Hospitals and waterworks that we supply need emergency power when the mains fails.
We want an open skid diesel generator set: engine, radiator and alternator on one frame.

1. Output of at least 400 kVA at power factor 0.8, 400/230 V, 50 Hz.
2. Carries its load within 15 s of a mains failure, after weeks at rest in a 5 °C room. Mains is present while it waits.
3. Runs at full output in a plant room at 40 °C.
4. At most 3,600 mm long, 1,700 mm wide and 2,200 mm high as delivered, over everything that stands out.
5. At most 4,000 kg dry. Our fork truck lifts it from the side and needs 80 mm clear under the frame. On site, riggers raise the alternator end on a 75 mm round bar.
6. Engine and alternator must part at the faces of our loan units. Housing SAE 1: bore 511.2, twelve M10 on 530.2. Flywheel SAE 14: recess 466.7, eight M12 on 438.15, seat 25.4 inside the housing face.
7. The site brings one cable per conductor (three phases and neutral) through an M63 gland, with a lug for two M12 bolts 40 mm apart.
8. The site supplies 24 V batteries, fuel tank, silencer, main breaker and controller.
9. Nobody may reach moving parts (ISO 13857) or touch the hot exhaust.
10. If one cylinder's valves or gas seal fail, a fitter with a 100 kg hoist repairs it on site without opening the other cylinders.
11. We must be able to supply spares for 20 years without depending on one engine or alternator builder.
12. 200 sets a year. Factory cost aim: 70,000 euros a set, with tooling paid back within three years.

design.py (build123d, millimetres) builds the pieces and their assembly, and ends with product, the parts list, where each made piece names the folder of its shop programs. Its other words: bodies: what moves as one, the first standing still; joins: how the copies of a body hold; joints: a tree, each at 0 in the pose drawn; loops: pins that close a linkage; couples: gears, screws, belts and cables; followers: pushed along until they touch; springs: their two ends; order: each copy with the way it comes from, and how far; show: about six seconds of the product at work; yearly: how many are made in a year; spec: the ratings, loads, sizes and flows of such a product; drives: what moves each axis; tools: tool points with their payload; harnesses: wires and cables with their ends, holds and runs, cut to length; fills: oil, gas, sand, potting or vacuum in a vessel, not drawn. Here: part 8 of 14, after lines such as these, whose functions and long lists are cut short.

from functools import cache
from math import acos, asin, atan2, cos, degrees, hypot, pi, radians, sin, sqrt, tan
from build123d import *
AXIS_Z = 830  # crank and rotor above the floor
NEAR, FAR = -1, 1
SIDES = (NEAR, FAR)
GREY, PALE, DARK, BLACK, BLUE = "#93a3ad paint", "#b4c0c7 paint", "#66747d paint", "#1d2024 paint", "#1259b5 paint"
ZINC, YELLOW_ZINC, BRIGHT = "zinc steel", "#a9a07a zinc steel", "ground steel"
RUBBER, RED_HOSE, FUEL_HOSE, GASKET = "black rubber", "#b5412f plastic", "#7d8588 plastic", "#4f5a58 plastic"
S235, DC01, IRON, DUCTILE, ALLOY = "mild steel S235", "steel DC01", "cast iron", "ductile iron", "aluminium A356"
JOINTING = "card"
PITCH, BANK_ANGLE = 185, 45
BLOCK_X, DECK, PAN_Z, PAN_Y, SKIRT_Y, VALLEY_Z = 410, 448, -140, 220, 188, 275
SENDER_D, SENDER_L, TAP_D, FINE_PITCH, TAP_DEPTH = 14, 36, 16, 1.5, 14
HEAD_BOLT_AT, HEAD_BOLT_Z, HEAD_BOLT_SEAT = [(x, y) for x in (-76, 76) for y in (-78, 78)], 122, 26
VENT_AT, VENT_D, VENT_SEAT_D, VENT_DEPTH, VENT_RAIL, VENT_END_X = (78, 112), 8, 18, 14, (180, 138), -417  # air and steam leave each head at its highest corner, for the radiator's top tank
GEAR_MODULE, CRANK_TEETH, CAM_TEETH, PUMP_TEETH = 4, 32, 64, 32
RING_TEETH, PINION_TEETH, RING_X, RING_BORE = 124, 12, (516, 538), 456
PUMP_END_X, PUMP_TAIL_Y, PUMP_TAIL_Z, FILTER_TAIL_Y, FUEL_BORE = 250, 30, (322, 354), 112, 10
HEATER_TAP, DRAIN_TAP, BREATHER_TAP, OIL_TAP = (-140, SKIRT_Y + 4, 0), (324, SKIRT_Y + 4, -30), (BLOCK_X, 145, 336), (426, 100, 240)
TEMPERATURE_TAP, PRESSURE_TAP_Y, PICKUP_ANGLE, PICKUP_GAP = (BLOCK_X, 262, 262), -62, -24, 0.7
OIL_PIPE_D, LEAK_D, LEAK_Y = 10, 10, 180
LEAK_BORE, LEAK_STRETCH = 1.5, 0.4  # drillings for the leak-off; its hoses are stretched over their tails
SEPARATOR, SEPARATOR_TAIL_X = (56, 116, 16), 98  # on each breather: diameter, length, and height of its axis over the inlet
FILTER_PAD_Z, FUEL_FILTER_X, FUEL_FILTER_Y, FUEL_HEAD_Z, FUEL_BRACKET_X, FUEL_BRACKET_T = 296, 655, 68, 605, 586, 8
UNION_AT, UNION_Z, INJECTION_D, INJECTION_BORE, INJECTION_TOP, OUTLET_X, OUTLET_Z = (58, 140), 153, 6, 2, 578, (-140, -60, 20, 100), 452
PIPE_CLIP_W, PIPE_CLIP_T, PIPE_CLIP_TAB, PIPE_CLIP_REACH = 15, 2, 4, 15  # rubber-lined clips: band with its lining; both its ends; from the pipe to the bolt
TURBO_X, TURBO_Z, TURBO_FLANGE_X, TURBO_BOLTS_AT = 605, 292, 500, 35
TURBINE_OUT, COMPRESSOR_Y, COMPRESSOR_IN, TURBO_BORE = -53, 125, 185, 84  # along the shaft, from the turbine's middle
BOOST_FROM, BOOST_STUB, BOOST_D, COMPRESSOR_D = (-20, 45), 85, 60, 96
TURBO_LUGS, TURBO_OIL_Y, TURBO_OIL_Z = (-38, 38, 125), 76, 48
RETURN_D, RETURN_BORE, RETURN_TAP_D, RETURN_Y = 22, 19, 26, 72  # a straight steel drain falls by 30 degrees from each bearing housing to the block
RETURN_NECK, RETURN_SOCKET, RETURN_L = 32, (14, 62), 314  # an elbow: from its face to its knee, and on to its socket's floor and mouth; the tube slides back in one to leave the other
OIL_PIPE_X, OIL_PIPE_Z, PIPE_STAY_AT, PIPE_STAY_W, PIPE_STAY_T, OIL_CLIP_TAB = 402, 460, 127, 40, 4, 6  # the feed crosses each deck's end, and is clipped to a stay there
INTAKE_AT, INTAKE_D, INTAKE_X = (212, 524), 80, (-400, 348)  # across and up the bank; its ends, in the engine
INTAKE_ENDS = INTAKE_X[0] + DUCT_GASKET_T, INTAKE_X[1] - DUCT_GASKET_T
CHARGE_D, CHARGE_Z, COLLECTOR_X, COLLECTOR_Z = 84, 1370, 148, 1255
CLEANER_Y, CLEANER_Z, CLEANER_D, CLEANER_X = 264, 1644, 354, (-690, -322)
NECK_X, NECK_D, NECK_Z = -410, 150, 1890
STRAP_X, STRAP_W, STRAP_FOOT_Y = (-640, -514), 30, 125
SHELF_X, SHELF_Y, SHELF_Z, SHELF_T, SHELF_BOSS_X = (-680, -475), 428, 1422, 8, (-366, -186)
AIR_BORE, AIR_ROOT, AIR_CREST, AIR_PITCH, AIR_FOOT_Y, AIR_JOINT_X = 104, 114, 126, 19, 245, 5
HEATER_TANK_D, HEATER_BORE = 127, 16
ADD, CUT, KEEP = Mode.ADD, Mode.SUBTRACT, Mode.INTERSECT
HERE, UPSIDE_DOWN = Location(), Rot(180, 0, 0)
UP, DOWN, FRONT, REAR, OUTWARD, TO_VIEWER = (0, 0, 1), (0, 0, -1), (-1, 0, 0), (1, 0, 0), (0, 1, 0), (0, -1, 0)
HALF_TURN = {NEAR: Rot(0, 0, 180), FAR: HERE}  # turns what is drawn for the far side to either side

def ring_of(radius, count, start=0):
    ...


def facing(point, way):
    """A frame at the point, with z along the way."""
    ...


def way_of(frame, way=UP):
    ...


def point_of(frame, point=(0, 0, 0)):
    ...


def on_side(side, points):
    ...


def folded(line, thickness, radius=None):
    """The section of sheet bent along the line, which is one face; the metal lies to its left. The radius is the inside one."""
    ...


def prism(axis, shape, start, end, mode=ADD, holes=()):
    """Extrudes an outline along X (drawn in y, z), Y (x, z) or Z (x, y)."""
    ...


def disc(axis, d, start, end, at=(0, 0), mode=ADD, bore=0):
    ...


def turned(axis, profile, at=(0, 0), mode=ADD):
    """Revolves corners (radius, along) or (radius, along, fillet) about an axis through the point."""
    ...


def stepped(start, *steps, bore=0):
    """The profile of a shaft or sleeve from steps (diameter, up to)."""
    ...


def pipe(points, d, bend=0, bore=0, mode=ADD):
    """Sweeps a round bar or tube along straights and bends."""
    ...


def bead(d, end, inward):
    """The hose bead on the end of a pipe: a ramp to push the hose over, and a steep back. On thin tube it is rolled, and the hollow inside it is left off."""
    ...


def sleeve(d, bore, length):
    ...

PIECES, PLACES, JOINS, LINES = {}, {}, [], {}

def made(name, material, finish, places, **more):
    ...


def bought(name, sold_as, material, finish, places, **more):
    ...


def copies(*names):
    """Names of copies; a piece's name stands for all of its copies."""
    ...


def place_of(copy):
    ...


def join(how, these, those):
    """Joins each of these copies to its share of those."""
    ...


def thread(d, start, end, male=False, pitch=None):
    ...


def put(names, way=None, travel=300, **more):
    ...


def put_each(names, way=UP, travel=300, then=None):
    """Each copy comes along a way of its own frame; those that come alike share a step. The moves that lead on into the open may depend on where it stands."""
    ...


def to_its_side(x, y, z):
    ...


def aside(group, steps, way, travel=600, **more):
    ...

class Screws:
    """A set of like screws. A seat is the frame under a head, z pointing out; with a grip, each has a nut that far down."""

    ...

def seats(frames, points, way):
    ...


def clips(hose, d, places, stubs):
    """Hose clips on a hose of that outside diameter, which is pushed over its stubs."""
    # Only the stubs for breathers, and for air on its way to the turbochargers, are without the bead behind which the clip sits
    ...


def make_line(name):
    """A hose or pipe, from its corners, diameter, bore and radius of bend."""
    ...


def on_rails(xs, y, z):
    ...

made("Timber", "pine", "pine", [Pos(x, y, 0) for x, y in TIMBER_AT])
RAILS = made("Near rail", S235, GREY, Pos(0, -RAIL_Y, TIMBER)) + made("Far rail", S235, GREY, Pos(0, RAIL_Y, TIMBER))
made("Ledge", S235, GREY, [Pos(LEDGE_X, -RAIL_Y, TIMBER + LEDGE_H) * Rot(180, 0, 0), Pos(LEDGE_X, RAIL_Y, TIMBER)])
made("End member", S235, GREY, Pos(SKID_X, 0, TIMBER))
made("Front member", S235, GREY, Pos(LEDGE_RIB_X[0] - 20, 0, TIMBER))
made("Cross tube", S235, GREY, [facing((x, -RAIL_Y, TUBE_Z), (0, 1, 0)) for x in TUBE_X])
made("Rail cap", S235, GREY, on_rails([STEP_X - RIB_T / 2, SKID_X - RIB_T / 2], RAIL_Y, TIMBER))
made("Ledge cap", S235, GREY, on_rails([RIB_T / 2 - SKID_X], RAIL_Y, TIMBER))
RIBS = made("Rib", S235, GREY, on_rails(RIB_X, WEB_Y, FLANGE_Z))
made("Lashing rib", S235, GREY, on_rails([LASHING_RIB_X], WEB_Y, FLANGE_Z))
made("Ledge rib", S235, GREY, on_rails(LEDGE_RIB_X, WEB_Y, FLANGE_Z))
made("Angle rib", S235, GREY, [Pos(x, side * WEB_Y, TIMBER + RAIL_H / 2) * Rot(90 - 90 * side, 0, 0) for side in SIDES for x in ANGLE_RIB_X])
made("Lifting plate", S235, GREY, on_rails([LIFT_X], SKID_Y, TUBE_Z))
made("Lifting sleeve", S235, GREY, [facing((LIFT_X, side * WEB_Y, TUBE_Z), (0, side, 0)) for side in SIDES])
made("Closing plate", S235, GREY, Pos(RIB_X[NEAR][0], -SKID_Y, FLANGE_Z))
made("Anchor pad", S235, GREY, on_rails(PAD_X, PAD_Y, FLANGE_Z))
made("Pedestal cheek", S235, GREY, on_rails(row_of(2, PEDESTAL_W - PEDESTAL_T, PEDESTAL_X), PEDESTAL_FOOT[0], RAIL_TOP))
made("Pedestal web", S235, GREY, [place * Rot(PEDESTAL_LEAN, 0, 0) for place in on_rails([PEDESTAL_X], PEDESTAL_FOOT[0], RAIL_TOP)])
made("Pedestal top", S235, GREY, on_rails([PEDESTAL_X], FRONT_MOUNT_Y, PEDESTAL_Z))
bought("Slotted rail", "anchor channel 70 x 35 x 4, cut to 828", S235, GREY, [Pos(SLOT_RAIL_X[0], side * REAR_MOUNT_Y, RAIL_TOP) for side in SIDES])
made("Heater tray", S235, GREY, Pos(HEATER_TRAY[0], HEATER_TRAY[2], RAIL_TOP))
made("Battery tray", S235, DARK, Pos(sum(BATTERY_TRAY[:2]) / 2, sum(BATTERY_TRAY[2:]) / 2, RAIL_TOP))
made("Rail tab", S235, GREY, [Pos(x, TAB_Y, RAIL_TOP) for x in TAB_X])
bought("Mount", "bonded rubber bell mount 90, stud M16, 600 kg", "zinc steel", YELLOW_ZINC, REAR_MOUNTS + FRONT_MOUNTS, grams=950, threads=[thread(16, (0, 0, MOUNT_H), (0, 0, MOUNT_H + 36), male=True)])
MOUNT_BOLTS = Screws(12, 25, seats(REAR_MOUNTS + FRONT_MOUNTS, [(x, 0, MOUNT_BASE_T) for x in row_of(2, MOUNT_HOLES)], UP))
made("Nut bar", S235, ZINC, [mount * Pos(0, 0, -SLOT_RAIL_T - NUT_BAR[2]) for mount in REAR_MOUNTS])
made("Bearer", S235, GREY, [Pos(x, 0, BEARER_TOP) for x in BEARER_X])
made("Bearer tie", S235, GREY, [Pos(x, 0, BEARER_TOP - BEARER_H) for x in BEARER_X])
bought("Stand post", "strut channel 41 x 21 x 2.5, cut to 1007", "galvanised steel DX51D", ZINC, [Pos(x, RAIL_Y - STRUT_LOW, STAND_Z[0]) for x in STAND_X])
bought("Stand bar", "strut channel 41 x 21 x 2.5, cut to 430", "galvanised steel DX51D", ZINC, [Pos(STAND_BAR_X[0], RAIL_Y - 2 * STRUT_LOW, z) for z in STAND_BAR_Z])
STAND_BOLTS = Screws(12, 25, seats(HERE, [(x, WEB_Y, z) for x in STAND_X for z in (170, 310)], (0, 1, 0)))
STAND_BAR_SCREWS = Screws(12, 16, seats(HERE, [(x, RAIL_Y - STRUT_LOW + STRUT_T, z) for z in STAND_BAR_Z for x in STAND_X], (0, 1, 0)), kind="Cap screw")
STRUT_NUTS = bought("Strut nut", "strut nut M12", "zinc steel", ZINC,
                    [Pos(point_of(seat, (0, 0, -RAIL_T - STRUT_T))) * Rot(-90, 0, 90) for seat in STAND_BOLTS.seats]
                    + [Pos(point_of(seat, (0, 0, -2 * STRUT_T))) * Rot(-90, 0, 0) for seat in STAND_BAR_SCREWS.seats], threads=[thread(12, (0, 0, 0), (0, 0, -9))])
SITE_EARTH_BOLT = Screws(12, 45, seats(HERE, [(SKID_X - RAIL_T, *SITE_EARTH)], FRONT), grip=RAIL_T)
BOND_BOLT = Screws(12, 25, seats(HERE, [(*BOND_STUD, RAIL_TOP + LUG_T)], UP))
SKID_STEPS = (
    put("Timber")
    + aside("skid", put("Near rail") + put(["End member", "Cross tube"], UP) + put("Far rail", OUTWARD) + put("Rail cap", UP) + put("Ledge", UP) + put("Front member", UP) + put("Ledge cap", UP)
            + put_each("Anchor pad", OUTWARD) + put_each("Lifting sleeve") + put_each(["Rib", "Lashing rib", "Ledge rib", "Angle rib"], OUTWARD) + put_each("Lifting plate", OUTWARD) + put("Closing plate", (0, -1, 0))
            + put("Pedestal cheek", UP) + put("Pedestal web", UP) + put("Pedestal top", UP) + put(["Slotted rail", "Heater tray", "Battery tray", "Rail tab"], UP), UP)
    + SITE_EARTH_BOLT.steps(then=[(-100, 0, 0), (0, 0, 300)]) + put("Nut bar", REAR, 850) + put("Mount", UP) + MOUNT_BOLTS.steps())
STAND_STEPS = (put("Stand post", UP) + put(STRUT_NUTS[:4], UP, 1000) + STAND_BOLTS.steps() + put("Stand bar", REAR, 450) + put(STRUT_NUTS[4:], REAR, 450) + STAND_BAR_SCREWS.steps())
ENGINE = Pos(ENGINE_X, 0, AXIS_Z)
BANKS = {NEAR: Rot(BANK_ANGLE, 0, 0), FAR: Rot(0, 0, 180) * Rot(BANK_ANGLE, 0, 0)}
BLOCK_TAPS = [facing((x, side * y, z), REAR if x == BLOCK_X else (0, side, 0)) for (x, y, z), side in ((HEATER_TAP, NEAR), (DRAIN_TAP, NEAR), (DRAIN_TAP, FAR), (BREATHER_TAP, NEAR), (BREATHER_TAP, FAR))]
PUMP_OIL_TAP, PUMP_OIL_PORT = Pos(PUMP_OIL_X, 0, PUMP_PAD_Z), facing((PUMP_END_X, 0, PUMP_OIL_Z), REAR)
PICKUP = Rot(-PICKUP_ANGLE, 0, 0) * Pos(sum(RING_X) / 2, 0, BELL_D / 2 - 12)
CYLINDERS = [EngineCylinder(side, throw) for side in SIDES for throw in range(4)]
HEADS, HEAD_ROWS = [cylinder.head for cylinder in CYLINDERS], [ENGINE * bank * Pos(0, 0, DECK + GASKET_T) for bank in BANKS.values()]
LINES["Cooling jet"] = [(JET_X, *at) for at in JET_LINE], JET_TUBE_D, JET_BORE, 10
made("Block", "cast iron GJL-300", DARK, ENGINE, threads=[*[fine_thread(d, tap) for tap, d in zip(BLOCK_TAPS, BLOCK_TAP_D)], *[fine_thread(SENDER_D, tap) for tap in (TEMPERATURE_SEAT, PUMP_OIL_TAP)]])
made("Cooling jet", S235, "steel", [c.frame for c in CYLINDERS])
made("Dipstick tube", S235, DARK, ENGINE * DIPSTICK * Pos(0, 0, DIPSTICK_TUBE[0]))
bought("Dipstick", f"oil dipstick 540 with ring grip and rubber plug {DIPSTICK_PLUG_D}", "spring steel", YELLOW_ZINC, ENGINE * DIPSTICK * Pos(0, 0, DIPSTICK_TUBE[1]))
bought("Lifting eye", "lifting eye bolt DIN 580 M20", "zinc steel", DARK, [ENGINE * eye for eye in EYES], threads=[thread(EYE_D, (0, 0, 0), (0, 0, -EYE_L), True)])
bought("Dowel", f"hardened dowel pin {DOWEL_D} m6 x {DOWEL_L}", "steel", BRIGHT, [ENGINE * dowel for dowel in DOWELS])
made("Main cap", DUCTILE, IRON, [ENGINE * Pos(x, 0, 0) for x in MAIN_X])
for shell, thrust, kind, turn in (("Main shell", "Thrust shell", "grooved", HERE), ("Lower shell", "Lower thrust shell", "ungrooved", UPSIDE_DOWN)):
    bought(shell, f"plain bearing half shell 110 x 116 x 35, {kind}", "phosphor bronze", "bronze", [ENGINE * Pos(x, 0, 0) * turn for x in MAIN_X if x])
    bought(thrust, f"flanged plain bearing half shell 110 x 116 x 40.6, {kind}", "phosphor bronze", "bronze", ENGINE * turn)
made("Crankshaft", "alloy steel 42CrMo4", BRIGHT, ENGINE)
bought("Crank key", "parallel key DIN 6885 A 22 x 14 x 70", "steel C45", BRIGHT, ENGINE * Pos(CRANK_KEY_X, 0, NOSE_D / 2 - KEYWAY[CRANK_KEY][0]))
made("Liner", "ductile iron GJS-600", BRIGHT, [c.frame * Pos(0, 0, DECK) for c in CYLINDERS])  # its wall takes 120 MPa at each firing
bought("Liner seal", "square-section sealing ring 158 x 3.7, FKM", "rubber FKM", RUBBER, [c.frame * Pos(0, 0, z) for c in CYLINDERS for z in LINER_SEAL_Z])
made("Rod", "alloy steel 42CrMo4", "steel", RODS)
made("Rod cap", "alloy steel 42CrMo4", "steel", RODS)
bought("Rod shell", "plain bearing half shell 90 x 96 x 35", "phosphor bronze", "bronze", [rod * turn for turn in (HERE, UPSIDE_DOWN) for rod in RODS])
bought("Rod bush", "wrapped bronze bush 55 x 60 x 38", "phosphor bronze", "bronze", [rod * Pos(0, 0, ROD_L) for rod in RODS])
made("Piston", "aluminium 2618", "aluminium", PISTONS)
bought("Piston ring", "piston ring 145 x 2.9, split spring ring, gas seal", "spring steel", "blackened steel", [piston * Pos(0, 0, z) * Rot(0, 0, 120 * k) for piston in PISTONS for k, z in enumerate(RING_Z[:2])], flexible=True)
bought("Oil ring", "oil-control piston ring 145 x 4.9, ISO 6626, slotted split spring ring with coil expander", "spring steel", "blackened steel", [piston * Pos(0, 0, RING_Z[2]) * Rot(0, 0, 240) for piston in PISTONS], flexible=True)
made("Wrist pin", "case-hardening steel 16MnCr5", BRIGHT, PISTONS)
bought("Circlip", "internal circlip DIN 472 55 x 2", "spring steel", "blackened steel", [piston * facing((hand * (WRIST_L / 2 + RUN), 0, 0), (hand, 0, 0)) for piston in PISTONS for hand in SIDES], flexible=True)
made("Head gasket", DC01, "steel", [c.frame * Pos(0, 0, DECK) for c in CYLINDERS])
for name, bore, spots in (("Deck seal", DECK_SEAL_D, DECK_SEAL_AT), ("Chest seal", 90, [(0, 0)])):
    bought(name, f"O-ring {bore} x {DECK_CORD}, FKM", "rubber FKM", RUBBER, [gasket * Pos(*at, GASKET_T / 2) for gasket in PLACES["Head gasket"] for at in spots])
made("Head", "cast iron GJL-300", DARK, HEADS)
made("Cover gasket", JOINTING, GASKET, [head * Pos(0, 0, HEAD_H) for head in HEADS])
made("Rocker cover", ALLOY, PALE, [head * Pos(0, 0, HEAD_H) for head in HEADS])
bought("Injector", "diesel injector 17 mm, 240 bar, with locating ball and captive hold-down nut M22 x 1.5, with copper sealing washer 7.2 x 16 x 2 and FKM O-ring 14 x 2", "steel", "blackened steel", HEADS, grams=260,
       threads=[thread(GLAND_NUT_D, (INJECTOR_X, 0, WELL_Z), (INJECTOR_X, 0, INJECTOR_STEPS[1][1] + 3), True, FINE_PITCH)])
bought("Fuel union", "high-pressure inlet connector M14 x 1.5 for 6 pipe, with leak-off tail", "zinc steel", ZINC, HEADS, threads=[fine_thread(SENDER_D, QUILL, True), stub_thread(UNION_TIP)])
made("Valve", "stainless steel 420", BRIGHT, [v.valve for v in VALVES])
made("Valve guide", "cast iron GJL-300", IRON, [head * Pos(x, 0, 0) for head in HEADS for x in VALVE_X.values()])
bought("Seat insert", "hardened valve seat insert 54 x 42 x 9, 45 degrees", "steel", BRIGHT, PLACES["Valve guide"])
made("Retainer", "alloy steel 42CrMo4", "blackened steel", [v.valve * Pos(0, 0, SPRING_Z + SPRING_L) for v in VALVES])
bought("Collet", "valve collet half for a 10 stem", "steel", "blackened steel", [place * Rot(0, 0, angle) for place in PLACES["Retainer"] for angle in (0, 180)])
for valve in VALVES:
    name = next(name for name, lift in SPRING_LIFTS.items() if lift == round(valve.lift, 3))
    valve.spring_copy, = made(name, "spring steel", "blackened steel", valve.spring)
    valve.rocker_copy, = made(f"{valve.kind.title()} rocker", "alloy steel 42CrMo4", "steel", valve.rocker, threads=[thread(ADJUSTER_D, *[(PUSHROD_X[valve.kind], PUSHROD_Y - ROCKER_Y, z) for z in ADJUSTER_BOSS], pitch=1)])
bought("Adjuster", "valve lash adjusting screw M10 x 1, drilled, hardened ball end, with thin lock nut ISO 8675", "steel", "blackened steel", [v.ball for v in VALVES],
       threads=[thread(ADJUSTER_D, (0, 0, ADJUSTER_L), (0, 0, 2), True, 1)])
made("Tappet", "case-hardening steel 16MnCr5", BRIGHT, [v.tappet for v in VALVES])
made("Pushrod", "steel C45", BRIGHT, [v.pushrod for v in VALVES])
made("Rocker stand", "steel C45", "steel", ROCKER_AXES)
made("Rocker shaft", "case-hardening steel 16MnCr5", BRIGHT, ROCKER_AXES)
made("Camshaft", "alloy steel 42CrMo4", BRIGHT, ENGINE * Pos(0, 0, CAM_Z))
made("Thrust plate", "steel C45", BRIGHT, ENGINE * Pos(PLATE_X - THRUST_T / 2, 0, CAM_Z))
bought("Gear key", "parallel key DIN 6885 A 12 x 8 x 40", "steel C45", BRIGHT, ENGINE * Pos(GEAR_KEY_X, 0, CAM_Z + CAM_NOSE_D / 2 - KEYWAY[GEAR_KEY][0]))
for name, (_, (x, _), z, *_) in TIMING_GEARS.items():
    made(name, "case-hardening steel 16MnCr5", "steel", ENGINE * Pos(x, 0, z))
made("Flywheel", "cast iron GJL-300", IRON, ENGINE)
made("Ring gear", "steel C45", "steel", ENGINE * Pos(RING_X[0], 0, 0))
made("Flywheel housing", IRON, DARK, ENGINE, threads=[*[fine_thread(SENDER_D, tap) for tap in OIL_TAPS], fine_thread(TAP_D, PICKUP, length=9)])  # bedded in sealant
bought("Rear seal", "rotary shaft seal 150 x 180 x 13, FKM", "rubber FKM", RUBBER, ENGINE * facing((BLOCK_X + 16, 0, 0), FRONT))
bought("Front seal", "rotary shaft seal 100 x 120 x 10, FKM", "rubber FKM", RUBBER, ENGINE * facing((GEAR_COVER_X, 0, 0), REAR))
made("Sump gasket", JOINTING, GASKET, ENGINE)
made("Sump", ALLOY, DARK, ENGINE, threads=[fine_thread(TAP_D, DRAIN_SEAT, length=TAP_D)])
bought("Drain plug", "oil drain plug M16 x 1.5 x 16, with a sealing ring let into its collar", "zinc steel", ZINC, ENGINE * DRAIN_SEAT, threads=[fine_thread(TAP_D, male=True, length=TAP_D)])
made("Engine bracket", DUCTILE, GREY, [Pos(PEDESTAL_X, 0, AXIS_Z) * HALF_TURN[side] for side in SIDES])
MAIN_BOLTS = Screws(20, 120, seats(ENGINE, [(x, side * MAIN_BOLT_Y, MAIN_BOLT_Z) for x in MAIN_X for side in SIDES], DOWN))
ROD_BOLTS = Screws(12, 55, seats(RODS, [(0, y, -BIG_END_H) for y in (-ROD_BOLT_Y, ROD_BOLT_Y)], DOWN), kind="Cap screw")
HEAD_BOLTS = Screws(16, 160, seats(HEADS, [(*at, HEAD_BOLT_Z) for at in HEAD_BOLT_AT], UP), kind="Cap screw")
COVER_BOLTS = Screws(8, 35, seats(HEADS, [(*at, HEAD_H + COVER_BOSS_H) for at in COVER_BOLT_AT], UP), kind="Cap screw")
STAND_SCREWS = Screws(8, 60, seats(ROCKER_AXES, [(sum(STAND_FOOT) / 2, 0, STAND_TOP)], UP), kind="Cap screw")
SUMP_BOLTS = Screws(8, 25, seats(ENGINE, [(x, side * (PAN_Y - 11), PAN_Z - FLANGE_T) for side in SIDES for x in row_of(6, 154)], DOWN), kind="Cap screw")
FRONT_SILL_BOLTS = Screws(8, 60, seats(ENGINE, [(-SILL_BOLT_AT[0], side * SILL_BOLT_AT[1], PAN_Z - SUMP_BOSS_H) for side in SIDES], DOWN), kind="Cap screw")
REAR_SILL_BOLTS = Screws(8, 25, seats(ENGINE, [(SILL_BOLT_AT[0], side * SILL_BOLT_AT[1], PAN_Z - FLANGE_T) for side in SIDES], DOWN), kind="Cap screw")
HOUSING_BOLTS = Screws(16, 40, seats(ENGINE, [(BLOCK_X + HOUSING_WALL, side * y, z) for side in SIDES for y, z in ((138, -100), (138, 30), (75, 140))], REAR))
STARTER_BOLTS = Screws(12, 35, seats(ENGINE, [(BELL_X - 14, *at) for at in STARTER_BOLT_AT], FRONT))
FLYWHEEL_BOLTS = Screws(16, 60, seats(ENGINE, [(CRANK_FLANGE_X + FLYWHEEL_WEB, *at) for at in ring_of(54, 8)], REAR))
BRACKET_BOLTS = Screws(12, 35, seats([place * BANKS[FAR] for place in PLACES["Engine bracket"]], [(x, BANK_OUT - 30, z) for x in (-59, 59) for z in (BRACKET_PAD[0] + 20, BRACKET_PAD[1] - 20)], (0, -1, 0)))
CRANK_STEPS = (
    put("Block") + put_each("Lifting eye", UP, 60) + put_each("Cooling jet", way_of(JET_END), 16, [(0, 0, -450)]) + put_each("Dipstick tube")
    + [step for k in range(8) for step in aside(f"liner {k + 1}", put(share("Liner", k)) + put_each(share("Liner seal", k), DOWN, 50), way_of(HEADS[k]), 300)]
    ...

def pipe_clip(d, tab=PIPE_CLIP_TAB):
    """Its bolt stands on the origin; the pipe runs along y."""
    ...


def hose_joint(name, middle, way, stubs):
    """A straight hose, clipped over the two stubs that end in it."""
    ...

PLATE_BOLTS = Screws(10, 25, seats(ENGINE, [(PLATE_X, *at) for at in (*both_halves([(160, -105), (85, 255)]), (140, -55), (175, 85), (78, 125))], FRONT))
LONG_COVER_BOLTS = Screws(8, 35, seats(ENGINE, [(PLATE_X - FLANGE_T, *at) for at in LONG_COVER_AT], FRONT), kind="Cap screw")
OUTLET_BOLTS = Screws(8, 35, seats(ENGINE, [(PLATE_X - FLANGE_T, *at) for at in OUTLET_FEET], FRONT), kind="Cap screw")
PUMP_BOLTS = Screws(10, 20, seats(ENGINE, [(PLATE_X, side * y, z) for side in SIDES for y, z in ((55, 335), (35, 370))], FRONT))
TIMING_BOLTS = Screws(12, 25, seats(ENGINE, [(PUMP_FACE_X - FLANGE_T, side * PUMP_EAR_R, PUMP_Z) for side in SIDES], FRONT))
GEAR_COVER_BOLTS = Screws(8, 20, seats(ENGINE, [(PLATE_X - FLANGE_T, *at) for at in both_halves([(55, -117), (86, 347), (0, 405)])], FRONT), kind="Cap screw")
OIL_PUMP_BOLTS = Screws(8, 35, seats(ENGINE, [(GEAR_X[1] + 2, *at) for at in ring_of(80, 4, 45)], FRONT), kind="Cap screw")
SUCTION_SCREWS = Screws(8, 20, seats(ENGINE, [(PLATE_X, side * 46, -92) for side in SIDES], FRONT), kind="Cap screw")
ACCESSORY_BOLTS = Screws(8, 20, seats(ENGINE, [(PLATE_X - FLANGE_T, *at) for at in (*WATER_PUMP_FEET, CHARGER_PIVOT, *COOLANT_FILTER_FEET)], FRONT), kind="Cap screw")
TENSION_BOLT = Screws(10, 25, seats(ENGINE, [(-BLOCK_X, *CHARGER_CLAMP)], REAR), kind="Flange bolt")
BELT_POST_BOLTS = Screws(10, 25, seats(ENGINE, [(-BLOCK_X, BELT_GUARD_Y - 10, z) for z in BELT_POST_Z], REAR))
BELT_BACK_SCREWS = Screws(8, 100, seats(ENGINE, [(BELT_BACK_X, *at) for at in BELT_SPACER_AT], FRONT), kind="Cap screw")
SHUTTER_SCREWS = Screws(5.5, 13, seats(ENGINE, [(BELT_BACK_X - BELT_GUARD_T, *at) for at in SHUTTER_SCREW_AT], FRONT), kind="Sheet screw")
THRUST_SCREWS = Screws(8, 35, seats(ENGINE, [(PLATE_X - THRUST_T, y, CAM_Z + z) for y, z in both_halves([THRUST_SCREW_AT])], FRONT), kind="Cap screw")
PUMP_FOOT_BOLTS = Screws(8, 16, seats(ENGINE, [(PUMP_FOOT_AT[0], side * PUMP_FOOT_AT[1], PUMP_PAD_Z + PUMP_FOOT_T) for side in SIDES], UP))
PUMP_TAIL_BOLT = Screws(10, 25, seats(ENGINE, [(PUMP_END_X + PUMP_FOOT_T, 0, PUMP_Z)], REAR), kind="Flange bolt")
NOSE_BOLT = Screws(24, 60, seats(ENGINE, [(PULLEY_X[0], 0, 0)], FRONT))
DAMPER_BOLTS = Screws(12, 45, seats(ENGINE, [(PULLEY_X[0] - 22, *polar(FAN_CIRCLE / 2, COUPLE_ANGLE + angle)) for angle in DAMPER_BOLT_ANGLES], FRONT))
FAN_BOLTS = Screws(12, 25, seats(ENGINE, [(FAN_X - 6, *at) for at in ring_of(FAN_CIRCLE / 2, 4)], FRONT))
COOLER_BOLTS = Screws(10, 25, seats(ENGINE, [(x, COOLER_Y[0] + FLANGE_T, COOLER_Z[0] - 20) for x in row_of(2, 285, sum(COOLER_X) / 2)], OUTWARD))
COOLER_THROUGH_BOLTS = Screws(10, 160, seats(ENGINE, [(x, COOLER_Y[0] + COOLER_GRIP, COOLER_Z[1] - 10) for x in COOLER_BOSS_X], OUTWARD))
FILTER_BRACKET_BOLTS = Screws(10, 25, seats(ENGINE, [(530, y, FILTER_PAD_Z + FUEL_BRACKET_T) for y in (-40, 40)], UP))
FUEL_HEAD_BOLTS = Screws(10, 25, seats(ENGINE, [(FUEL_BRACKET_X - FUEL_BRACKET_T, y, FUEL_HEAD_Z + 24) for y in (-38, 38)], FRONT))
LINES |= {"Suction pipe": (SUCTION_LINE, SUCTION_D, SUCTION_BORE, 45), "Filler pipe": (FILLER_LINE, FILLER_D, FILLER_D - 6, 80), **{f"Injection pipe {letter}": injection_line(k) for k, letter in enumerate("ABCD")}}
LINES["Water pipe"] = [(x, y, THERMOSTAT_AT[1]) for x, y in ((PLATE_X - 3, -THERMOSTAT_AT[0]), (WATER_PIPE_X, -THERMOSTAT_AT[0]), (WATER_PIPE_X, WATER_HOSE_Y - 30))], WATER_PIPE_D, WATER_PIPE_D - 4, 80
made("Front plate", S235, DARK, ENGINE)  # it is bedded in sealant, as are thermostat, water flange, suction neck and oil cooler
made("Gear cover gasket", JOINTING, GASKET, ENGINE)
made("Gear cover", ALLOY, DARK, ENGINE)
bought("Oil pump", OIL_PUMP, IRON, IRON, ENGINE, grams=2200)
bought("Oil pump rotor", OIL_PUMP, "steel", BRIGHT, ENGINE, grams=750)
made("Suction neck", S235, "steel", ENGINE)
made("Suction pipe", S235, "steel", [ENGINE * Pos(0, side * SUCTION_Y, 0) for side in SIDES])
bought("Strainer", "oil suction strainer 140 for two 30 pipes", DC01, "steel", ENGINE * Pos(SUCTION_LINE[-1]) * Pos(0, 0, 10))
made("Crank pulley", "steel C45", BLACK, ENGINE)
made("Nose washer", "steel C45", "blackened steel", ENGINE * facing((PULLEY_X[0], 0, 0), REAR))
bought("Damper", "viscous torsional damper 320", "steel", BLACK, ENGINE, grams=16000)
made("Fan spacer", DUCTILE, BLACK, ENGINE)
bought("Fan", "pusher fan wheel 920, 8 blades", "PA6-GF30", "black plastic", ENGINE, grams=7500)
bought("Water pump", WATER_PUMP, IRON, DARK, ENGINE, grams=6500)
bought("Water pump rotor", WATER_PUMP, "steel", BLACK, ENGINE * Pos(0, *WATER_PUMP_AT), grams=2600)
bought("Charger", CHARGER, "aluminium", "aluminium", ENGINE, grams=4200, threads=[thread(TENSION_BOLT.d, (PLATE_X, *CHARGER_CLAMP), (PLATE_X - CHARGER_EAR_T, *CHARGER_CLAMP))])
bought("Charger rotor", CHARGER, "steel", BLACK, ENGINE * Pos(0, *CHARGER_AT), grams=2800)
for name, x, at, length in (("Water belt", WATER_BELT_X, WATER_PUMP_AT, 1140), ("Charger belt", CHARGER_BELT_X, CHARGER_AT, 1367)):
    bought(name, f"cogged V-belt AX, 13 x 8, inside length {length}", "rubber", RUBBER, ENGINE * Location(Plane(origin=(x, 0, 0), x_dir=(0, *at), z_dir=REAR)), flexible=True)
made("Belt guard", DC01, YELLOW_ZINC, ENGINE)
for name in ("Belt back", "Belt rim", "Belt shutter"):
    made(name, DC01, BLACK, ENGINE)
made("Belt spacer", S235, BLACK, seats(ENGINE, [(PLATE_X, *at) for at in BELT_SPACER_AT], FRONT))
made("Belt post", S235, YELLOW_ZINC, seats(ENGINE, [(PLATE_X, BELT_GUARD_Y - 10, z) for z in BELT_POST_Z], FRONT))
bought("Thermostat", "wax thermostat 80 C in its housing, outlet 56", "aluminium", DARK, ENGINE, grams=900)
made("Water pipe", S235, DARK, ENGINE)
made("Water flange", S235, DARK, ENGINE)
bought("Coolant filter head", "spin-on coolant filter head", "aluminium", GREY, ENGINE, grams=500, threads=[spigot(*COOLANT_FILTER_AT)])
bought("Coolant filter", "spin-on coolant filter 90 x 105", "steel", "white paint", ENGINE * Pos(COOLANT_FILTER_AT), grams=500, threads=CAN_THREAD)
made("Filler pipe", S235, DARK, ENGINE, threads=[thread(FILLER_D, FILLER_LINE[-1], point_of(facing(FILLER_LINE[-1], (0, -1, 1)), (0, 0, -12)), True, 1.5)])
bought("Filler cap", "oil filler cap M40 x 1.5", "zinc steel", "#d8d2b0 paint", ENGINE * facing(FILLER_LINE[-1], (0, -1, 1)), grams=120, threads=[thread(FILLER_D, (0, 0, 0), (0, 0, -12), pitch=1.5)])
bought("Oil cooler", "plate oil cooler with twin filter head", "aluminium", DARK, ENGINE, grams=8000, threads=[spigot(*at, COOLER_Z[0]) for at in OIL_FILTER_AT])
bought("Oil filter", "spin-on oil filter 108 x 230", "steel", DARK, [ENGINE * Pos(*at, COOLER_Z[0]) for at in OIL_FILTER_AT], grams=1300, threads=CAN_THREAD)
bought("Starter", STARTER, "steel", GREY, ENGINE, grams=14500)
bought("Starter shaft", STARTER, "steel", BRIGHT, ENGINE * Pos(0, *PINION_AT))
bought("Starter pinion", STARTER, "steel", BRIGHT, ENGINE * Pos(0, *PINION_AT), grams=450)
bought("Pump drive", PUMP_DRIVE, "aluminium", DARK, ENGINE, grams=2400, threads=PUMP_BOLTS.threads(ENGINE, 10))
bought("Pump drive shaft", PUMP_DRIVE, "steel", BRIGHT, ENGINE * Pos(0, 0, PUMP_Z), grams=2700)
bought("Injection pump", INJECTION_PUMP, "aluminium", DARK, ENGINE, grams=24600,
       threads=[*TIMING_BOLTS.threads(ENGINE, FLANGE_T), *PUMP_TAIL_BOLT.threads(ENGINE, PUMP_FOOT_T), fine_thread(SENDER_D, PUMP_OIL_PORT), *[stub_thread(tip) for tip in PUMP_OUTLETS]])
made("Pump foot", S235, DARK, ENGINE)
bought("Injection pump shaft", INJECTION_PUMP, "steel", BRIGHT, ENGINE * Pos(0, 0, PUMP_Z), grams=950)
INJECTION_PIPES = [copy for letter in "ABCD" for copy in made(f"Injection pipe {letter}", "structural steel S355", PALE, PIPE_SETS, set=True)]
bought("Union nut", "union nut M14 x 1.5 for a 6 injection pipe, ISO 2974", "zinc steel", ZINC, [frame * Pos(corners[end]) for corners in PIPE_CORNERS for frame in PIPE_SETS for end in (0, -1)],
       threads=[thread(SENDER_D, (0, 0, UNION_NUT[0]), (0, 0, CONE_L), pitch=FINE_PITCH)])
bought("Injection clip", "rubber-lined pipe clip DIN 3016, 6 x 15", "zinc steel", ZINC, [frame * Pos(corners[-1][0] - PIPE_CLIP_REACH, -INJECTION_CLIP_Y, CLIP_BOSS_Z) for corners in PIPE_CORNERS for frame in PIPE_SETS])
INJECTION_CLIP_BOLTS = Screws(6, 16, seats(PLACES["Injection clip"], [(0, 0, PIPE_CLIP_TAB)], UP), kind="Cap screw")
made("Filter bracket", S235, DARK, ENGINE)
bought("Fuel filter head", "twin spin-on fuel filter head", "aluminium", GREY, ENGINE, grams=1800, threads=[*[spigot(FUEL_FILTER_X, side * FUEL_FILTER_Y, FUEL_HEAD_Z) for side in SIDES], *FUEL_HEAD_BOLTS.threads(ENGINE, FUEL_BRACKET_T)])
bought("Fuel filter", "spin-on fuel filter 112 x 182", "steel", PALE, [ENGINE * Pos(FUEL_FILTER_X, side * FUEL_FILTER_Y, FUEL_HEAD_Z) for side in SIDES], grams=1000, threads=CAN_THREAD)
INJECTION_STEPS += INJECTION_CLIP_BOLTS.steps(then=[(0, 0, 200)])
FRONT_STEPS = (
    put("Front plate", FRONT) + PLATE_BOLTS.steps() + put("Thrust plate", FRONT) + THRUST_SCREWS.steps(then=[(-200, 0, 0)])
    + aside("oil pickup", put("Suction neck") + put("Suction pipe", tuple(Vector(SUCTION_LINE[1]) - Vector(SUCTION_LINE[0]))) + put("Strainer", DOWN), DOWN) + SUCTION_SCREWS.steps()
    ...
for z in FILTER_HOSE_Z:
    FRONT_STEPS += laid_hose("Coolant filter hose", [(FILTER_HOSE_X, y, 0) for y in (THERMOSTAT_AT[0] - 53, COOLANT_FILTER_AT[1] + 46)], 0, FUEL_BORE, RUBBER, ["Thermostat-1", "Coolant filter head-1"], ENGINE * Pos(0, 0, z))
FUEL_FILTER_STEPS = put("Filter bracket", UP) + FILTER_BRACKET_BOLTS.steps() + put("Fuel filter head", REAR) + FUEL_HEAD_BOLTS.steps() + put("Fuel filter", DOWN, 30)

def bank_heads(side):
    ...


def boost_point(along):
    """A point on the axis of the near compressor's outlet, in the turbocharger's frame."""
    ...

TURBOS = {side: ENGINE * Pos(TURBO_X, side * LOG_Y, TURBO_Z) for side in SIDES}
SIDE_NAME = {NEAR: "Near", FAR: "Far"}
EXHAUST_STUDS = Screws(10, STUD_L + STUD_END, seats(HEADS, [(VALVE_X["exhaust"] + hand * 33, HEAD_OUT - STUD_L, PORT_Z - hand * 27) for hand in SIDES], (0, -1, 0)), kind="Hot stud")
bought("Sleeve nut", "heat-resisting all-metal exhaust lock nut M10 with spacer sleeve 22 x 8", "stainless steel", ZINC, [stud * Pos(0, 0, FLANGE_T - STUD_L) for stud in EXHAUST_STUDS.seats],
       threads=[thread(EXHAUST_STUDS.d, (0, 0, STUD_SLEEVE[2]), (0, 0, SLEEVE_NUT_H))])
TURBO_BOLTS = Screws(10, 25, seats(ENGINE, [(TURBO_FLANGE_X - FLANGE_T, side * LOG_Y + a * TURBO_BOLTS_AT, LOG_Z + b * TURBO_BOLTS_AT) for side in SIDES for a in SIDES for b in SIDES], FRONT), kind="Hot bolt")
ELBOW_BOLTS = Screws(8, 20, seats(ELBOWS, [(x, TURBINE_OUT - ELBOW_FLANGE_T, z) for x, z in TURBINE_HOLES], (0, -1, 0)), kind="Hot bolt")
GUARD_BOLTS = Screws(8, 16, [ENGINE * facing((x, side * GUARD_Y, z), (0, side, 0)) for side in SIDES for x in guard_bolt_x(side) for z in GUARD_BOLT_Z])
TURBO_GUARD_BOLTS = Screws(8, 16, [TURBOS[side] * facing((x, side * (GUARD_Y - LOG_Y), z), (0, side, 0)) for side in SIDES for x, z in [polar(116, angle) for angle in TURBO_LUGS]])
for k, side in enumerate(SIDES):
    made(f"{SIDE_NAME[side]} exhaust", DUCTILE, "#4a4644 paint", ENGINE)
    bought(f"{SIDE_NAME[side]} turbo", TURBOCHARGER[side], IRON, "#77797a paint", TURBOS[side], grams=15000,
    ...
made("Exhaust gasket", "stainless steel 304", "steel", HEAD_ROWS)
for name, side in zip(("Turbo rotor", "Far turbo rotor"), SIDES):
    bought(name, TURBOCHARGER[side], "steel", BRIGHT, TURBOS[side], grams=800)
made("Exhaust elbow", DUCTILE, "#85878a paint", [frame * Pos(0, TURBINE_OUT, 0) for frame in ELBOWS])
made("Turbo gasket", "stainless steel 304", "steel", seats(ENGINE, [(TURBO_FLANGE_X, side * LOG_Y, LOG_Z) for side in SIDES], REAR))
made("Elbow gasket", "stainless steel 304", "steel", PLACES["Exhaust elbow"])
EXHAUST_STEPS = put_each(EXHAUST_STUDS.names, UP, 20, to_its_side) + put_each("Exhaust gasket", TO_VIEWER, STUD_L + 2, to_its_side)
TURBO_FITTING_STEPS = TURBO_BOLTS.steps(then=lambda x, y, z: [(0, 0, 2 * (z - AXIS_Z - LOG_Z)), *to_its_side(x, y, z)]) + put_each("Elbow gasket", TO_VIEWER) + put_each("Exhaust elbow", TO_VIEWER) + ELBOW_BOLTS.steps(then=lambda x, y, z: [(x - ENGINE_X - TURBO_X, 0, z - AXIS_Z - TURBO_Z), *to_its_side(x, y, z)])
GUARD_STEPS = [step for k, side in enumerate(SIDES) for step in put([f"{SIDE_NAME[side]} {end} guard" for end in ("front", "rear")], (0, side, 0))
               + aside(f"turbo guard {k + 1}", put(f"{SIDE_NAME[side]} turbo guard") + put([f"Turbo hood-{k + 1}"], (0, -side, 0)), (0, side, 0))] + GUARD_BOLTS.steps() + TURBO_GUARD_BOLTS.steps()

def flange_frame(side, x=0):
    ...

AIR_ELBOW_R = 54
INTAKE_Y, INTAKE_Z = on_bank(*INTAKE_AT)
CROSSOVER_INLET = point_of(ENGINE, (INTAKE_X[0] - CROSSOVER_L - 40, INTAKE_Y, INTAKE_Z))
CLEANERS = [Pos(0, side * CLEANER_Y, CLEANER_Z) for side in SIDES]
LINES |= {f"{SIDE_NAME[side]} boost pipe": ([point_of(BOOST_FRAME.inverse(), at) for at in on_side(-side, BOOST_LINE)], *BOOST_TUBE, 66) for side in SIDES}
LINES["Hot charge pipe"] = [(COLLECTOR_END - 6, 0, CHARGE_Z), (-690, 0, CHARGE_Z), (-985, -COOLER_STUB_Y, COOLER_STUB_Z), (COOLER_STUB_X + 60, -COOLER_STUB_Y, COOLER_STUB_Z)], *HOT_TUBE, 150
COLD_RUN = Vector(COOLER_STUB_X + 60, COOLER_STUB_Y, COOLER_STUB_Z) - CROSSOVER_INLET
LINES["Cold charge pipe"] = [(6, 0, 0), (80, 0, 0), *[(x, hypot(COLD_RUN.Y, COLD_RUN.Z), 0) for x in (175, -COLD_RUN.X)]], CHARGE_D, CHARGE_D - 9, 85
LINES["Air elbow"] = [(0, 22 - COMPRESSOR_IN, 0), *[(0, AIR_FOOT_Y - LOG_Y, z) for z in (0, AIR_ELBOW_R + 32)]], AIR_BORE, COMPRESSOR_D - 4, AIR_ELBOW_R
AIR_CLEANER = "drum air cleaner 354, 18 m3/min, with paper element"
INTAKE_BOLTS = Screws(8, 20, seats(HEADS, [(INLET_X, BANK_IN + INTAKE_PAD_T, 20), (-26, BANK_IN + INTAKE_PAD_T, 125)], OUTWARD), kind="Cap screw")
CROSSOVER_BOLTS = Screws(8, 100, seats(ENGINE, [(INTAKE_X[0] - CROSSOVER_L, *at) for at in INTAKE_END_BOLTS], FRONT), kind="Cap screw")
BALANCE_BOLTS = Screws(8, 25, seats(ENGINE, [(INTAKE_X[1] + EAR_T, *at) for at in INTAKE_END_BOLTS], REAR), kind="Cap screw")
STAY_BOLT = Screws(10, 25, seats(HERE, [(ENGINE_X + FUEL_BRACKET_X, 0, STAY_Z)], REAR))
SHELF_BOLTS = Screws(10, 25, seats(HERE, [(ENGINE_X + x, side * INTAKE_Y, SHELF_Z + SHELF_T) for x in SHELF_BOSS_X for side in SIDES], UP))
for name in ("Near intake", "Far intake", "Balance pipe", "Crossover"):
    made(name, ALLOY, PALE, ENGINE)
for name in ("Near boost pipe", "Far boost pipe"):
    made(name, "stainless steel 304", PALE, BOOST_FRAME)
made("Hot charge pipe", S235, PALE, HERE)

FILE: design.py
made("Cold charge pipe", ALLOY, PALE, Location(Plane(origin=CROSSOVER_INLET, x_dir=FRONT, z_dir=Vector(FRONT).cross(COLD_RUN))))
made("Intake gasket", JOINTING, GASKET, HEAD_ROWS)
made("Duct gasket", JOINTING, GASKET, [ENGINE * flange_frame(side, x) for x in (INTAKE_X[0], INTAKE_ENDS[1]) for side in SIDES])
made("Collector", ALLOY, PALE, HERE)
made("Shelf", S235, YELLOW_ZINC, Pos(0, 0, SHELF_Z))
bought("Air cleaner", AIR_CLEANER, DC01, BLACK, CLEANERS, grams=5200)
bought("Cleaner lid", AIR_CLEANER, DC01, BLACK, CLEANERS, grams=1200)
bought("Air element", AIR_CLEANER, "card", "#e2c46a paint", CLEANERS, grams=2600)
bought("Rain cap", "air intake rain cap 352, neck 150", DC01, BLACK, [Pos(NECK_X, side * CLEANER_Y, NECK_Z) for side in SIDES], grams=1900)
bought("Cleaner strap", "air cleaner mounting band clamp 354", "zinc steel", ZINC, on_rails(STRAP_X, CLEANER_Y, CLEANER_Z))
STRAP_BOLTS = Screws(8, 16, seats(PLACES["Cleaner strap"], [(0, side * (STRAP_FOOT_Y + 23), SHELF_Z + SHELF_T + 3 - CLEANER_Z) for side in SIDES], UP))
bought("Air reducer", "rubber intake reducer hose 150 to 104, with restriction indicator", "rubber EPDM", RUBBER, CLEANERS)
bought("Air joint", "beaded hose connector 104", "zinc steel", YELLOW_ZINC, [frame * Pos(AIR_JOINT_X, 0, 0) for frame in CLEANERS], grams=400)
for side in SIDES:
    bought(f"{SIDE_NAME[side]} air hose", "corrugated intake hose 104 x 720, cuffed", "rubber EPDM", "#2b2a29 plastic", HERE, grams=1100)
made("Air elbow", ALLOY, GREY, [TURBOS[side] * HALF_TURN[side] for side in SIDES])
join("clamp", "Cleaner strap", "Air cleaner")
ELBOW_CLIPS = [clips(elbow, AIR_BORE, [place_of(elbow) * facing((0, 15 - COMPRESSOR_IN, 0), OUTWARD)], [f"{SIDE_NAME[side]} turbo-1"])[0] for side, elbow in zip(SIDES, copies("Air elbow"))]

INTAKE_STEPS = put_each("Intake gasket", OUTWARD, 100) + [step for side in SIDES for step in put(f"{SIDE_NAME[side]} intake", way_of(BANKS[side], OUTWARD), 100)]
# The manifolds are milled to one length. The crossover draws their ends into one plane before they are bolted to the heads.
INTAKE_STEPS += put(copies("Duct gasket")[:2], FRONT) + put("Crossover", FRONT) + CROSSOVER_BOLTS.steps() + INTAKE_BOLTS.steps()
CHARGE_STEPS = put(["Collector", "Near boost pipe", "Far boost pipe"], UP, 500) + STAY_BOLT.steps(then=to_its_side) + put(copies("Duct gasket")[2:], UP) + put("Balance pipe", UP) + put_each(BALANCE_BOLTS.names, UP, BALANCE_BOLTS.length + 1, lambda x, y, z: [(0, 0, 200)] if z > AXIS_Z + INTAKE_Z else [(0, -y / 2, -5), (-20, 0, 0), (0, 0, 300)])
AIR_STEPS = aside("shelf", put("Shelf") + put("Cleaner strap", UP) + STRAP_BOLTS.steps(then=[(50, 0, 0), (0, 0, 500)]), UP) + SHELF_BOLTS.steps()
for k, side in enumerate(SIDES):
    name, n, y = SIDE_NAME[side], k + 1, side * CLEANER_Y
    x, across, z = point_of(TURBOS[NEAR], boost_point(BOOST_STUB + 3))
    CHARGE_STEPS += hose_joint("Boost hose", (x, -side * across, z), (-1, 0, 1), [f"{name} turbo-1", f"{name} boost pipe-1"])
    CHARGE_STEPS += hose_joint("Boost hose", (COLLECTOR_X, side * 93, COLLECTOR_Z), (0, side, 0), ["Collector-1", f"{name} boost pipe-1"])
    bands = (clips(f"Air reducer-{n}", NECK_D + 6, [facing((CLEANER_X[1] + 36, y, CLEANER_Z), REAR) * Rot(0, 0, 180)], [f"Air cleaner-{n}"])
             + clips(f"Air reducer-{n}", AIR_CREST, [facing((AIR_JOINT_X - 24, y, CLEANER_Z), REAR) * Rot(0, 0, 180)], [f"Air joint-{n}"])
             + clips(f"{name} air hose-1", AIR_ROOT, [facing((AIR_JOINT_X + 24, y, CLEANER_Z), REAR) * Rot(0, 0, 180), ENGINE * Pos(TURBO_X, side * AIR_FOOT_Y, TURBO_Z + AIR_ELBOW_R + 9)], [f"Air joint-{n}", f"Air elbow-{n}"])
             + clips(f"Rain cap-{n}", NECK_D + 6, [Pos(NECK_X, y, NECK_Z - 20)], [f"Air cleaner-{n}"]))
    AIR_STEPS += (put([f"Air cleaner-{n}"], REAR) + put([f"Air element-{n}"], FRONT, 400) + put([f"Cleaner lid-{n}"], FRONT, 50) + put([f"Rain cap-{n}"], UP) + put([f"Air reducer-{n}"], REAR, 60) + put([f"Air joint-{n}"], REAR, 60)
                  + put(f"{name} air hose", in_place="threaded") + put(bands, in_place="opened"))


# ---------------------------------------------------------------- Oil, fuel and breather lines

def make_block_nipple():
    with BuildPart() as nipple:
        disc("Z", HEATER_BORE, -12, 48)
        prism("Z", ring_of(13, 6), 0, 18)
        disc("Z", HEATER_BORE - 5, -12, 48, mode=CUT)
        bead(HEATER_BORE, (0, 0, 48), DOWN)
    return nipple.part


def make_temperature_sender():
    with BuildPart() as sender:
        turned("Z", stepped(-26, (8, -TAP_DEPTH), (SENDER_D, SENDER_L)))
        prism("Z", ring_of(11, 6), 0, 10)
    return sender.part


def make_pressure_sender():
    with BuildPart() as sender:
        turned("Z", stepped(-TAP_DEPTH, (SENDER_D, 8), (26, SENDER_L - 6), (12, SENDER_L)))
        prism("Z", ring_of(11, 6), 0, 8)
        disc("Z", 3, -TAP_DEPTH, 10, mode=CUT)
    return sender.part


def make_speed_pickup():
    tip = GEAR_MODULE * (RING_TEETH + 2) / 2 + PICKUP_GAP - hypot(*point_of(PICKUP)[1:])
    with BuildPart() as pickup:
        turned("Z", stepped(tip, (10, tip + 5), (TAP_D, SENDER_L - 8), (11, SENDER_L)))
        prism("Z", ring_of(12.5, 6), 0, 7)  # its lock nut
    return pickup.part


def make_oil_union():
    with BuildPart() as union:
        disc("Z", 14, -12, 12)
        for z in (0, 11):
            prism("Z", ring_of(11, 6), z, z + 8)
        turned("Z", stepped(-12, (OIL_PIPE_D - 3, 7), (OIL_PIPE_D, 19)), mode=CUT)
    return union.part


def oil_line(side):
    (x, y, z), (u, v, w) = point_of(TURBOS[FAR], (0, -TURBO_OIL_Y, TURBO_OIL_Z)), point_of(ENGINE, OIL_TAP)
    knee = {NEAR: 56, FAR: 96}[side]  # behind the last head
    across, _, level = point_of(ENGINE, (OIL_PIPE_X, 0, OIL_PIPE_Z))
    return on_side(side, [(x, y, z + 7), (x, y, z + 40), (knee, y, z + 40), (across, y, 1312), (across, 330, level), (across, 185, level), (104, 112, 1196), (u, v, 1165), (u, v, w + 7)]), OIL_PIPE_D, OIL_PIPE_D - 3, 20


def make_near_oil_pipe():
    return make_line("Near oil pipe")


def make_far_oil_pipe():
    return make_line("Far oil pipe")


def make_pipe_stay():
    """It stands on z = 0, with the clip's face on x = 0."""
    top = PIPE_STAY_H + 10
    with BuildPart() as stay:
        prism("Y", folded([(-18, 0), (PIPE_STAY_T, 0), (PIPE_STAY_T, top)], PIPE_STAY_T), -PIPE_STAY_W / 2, PIPE_STAY_W / 2)
        PIPE_STAY_BOLTS.clear(stay, place_of("Pipe stay-1"))
        OIL_CLIP_BOLTS.tap(stay, place_of("Pipe stay-1"))
    return stay.part


def make_oil_pipe_clip():
    return pipe_clip(OIL_PIPE_D, OIL_CLIP_TAB)


def make_drain_elbow():
    (floor, mouth), way = RETURN_SOCKET, way_of(place_of("Drain elbow-1").inverse() * place_of("Oil drain-1"))
    knee = facing((0, 0, RETURN_NECK), way)
    line = [(0, 0, 0), point_of(knee), point_of(knee, (0, 0, mouth))]
    with BuildPart() as elbow:
        pipe(line, RETURN_D + 6, RETURN_BORE)
        disc("Z", RETURN_TAP_D, -TAP_DEPTH, 0, bore=RETURN_BORE)
        prism("Z", ring_of(18.5, 6), 0, 9)  # the stud's hexagon
        pipe(line, RETURN_BORE, RETURN_BORE, mode=CUT)
        with Locations(knee):
            prism("Z", ring_of(20.8, 6), mouth - 18, mouth)  # the union nut squeezes a rubber sleeve onto the tube
            disc("Z", RETURN_D, floor, mouth, mode=CUT)
    return elbow.part


def make_oil_drain():
    return sleeve(RETURN_D, RETURN_BORE, RETURN_L)


def leak_off_line(side):
    heads = [cylinder.head for cylinder in CYLINDERS if cylinder.side == side]
    spurs = [[point_of(head, (UNION_AT[0], y, UNION_Z)) for y in (UNION_AT[1] + 17, LEAK_Y)] for head in heads]
    (x, y, z), (u, v, w) = spurs[0][1], point_of(ENGINE, (FUEL_FILTER_X - 14, side * FUEL_FILTER_Y, FUEL_HEAD_Z + 53))
    onward = [(62 + 13 * side, y, z), *on_side(side, [(175, 290, 1325), (272, 170, 1345), (284, 70, 1400)]), (284, v, w), (u, v, w)]
    with BuildPart() as line:
        for d, mode in ((LEAK_D, ADD), (LEAK_D / 2, CUT)):
            pipe([(x - d, y, z), *onward], d, 35, mode=mode)
            for spur in spurs:
                pipe(spur, 0.8 * d, mode=mode)
    return line.part


def make_near_leak_line():
    return leak_off_line(NEAR)


def make_far_leak_line():
    return leak_off_line(FAR)


def make_fuel_bulkhead():
    with BuildPart() as union:
        turned("Z", stepped(-32, (14, 0), (FUEL_BORE, 34)))
        prism("Z", ring_of(12, 6), 0, 9)
        disc("Z", FUEL_BORE - 3, -32, 34, mode=CUT)
        bead(FUEL_BORE, (0, 0, 34), DOWN)
    return union.part


def make_return_bulkhead():
    plain = make_fuel_bulkhead()
    with BuildPart() as union:
        add(plain)
        with Locations(RETURN_TAIL):
            disc("Z", LEAK_D / 2 + LEAK_STRETCH, 6, 32)
            disc("Z", 2 * LEAK_BORE, 0, 32, mode=CUT)
    return union.part


def make_oil_separator():
    """It lies above its inlet, so that what its mesh catches runs back to the crankcase."""
    (d, length, rise), bore = SEPARATOR, HEATER_BORE - 4
    with BuildPart() as can:
        turned("X", [(0, 6), (d / 2, 6, 5), (d / 2, length, 5), (0, length)], (0, rise))
        turned("X", stepped(-12, (TAP_D, 0), (22, 6)))
        prism("X", ring_of(10, 6), length - 4, length + 8)  # its hollow bolt
        disc("Z", HEATER_BORE, rise, rise + d / 2 + 26, (SEPARATOR_TAIL_X, 0))
        turned("X", [(0, 8), (d / 2 - 2, 8, 3), (d / 2 - 2, length - 2, 3), (0, length - 2)], (0, rise), CUT)  # without the mesh
        disc("X", bore, -12, 12, mode=CUT)
        disc("Z", bore, rise, rise + d, (SEPARATOR_TAIL_X, 0), CUT)
    return can.part


def vent_pipe(side):
    y, z = vent_rail_at(side)
    heads = bank_heads(side)
    last = point_of(heads[-1], (VENT_AT[0], 0, 0))[0]
    with BuildPart() as rail:
        for wall, mode in ((0, ADD), (1.5, CUT)):
            disc("X", VENT_D - 2 * wall, VENT_END_X, last + 6 - wall, (y, z), mode)
            if not wall:
                bead(VENT_D, (VENT_END_X, y, z), REAR)
            with Locations(*heads):
                pipe([(*VENT_AT, HEAD_BOLT_Z + 6), (VENT_AT[0], *VENT_RAIL)], VENT_D - 2 - 2 * wall, mode=mode)
                disc("Z", VENT_D - 2.6 * wall, HEAD_BOLT_Z - 9, HEAD_BOLT_Z + 10, VENT_AT, mode)
                if not wall:
                    with Locations(VENT_AT):
                        disc("Z", 14, HEAD_BOLT_Z, HEAD_BOLT_Z + 12)
                        prism("Z", ring_of(6.9, 6), HEAD_BOLT_Z + 12, HEAD_BOLT_Z + 17)
    return rail.part


def vent_rail_at(side):
    return point_of(bank_heads(side)[0], (0, *VENT_RAIL))[1:]


def make_near_vent_pipe():
    return vent_pipe(NEAR)


def make_far_vent_pipe():
    return vent_pipe(FAR)


def make_bulkhead_nut():
    return gland_nut(14)


NIPPLES = bought("Block nipple", "brass hose tail 16, M16 x 1.5", "brass", "brass", [ENGINE * tap for tap in BLOCK_TAPS[:1]], threads=[thread(16, (0, 0, 0), (0, 0, -12), True, 1.5)])
SEPARATORS = bought("Oil separator", "crankcase breather with wire-mesh oil separator, hollow bolt M16 x 1.5, tail 16", "aluminium", DARK, [ENGINE * Pos(tap.position) for tap in BLOCK_TAPS[3:]], grams=260,
                    threads=[thread(TAP_D, (0, 0, 0), (-12, 0, 0), True, FINE_PITCH)])
VENT_PIPES = [bought(f"{SIDE_NAME[side]} vent pipe", f"coolant vent pipe 8 with four banjo unions M8 x 1, {hand}", "zinc steel", PALE, ENGINE,
                     threads=[thread(VENT_D, *[point_of(head, (*VENT_AT, HEAD_BOLT_Z - depth)) for depth in (0, 9)], True, 1) for head in bank_heads(side)])[0] for side, hand in zip(SIDES, ("left", "right"))]
bought("Oil union", "straight cutting-ring union M14 x 1.5 for 10 pipe", "zinc steel", ZINC, [place for side in SIDES for place in (TURBOS[side] * Pos(0, -side * TURBO_OIL_Y, TURBO_OIL_Z), ENGINE * Pos(*on_side(side, [OIL_TAP])))] + [ENGINE * PUMP_OIL_TAP, ENGINE * PUMP_OIL_PORT],
       threads=[thread(14, (0, 0, 0), (0, 0, -12), True, 1.5)])
LINES |= {f"{SIDE_NAME[side]} oil pipe": oil_line(side) for side in SIDES}
OIL_PIPES = [made(f"{SIDE_NAME[side]} oil pipe", S235, PALE, HERE)[0] for side in SIDES]
PIPE_STAY_X, PIPE_STAY_H = OIL_PIPE_X + OIL_PIPE_D / 2 + PIPE_CLIP_T, (OIL_PIPE_Z - PIPE_CLIP_REACH) / cos(radians(BANK_ANGLE)) - PIPE_STAY_AT - DECK
made("Pipe stay", S235, DARK, [ENGINE * Pos(PIPE_STAY_X, 0, 0) * BANKS[side] * Pos(0, PIPE_STAY_AT, DECK) * HALF_TURN[-side] for side in SIDES])
bought("Oil pipe clip", "rubber-lined pipe clip DIN 3016, 10 x 15", "zinc steel", ZINC, [Location(Plane(origin=point_of(stay, (0, 0, PIPE_STAY_H)), x_dir=UP, z_dir=FRONT)) for stay in PLACES["Pipe stay"]])
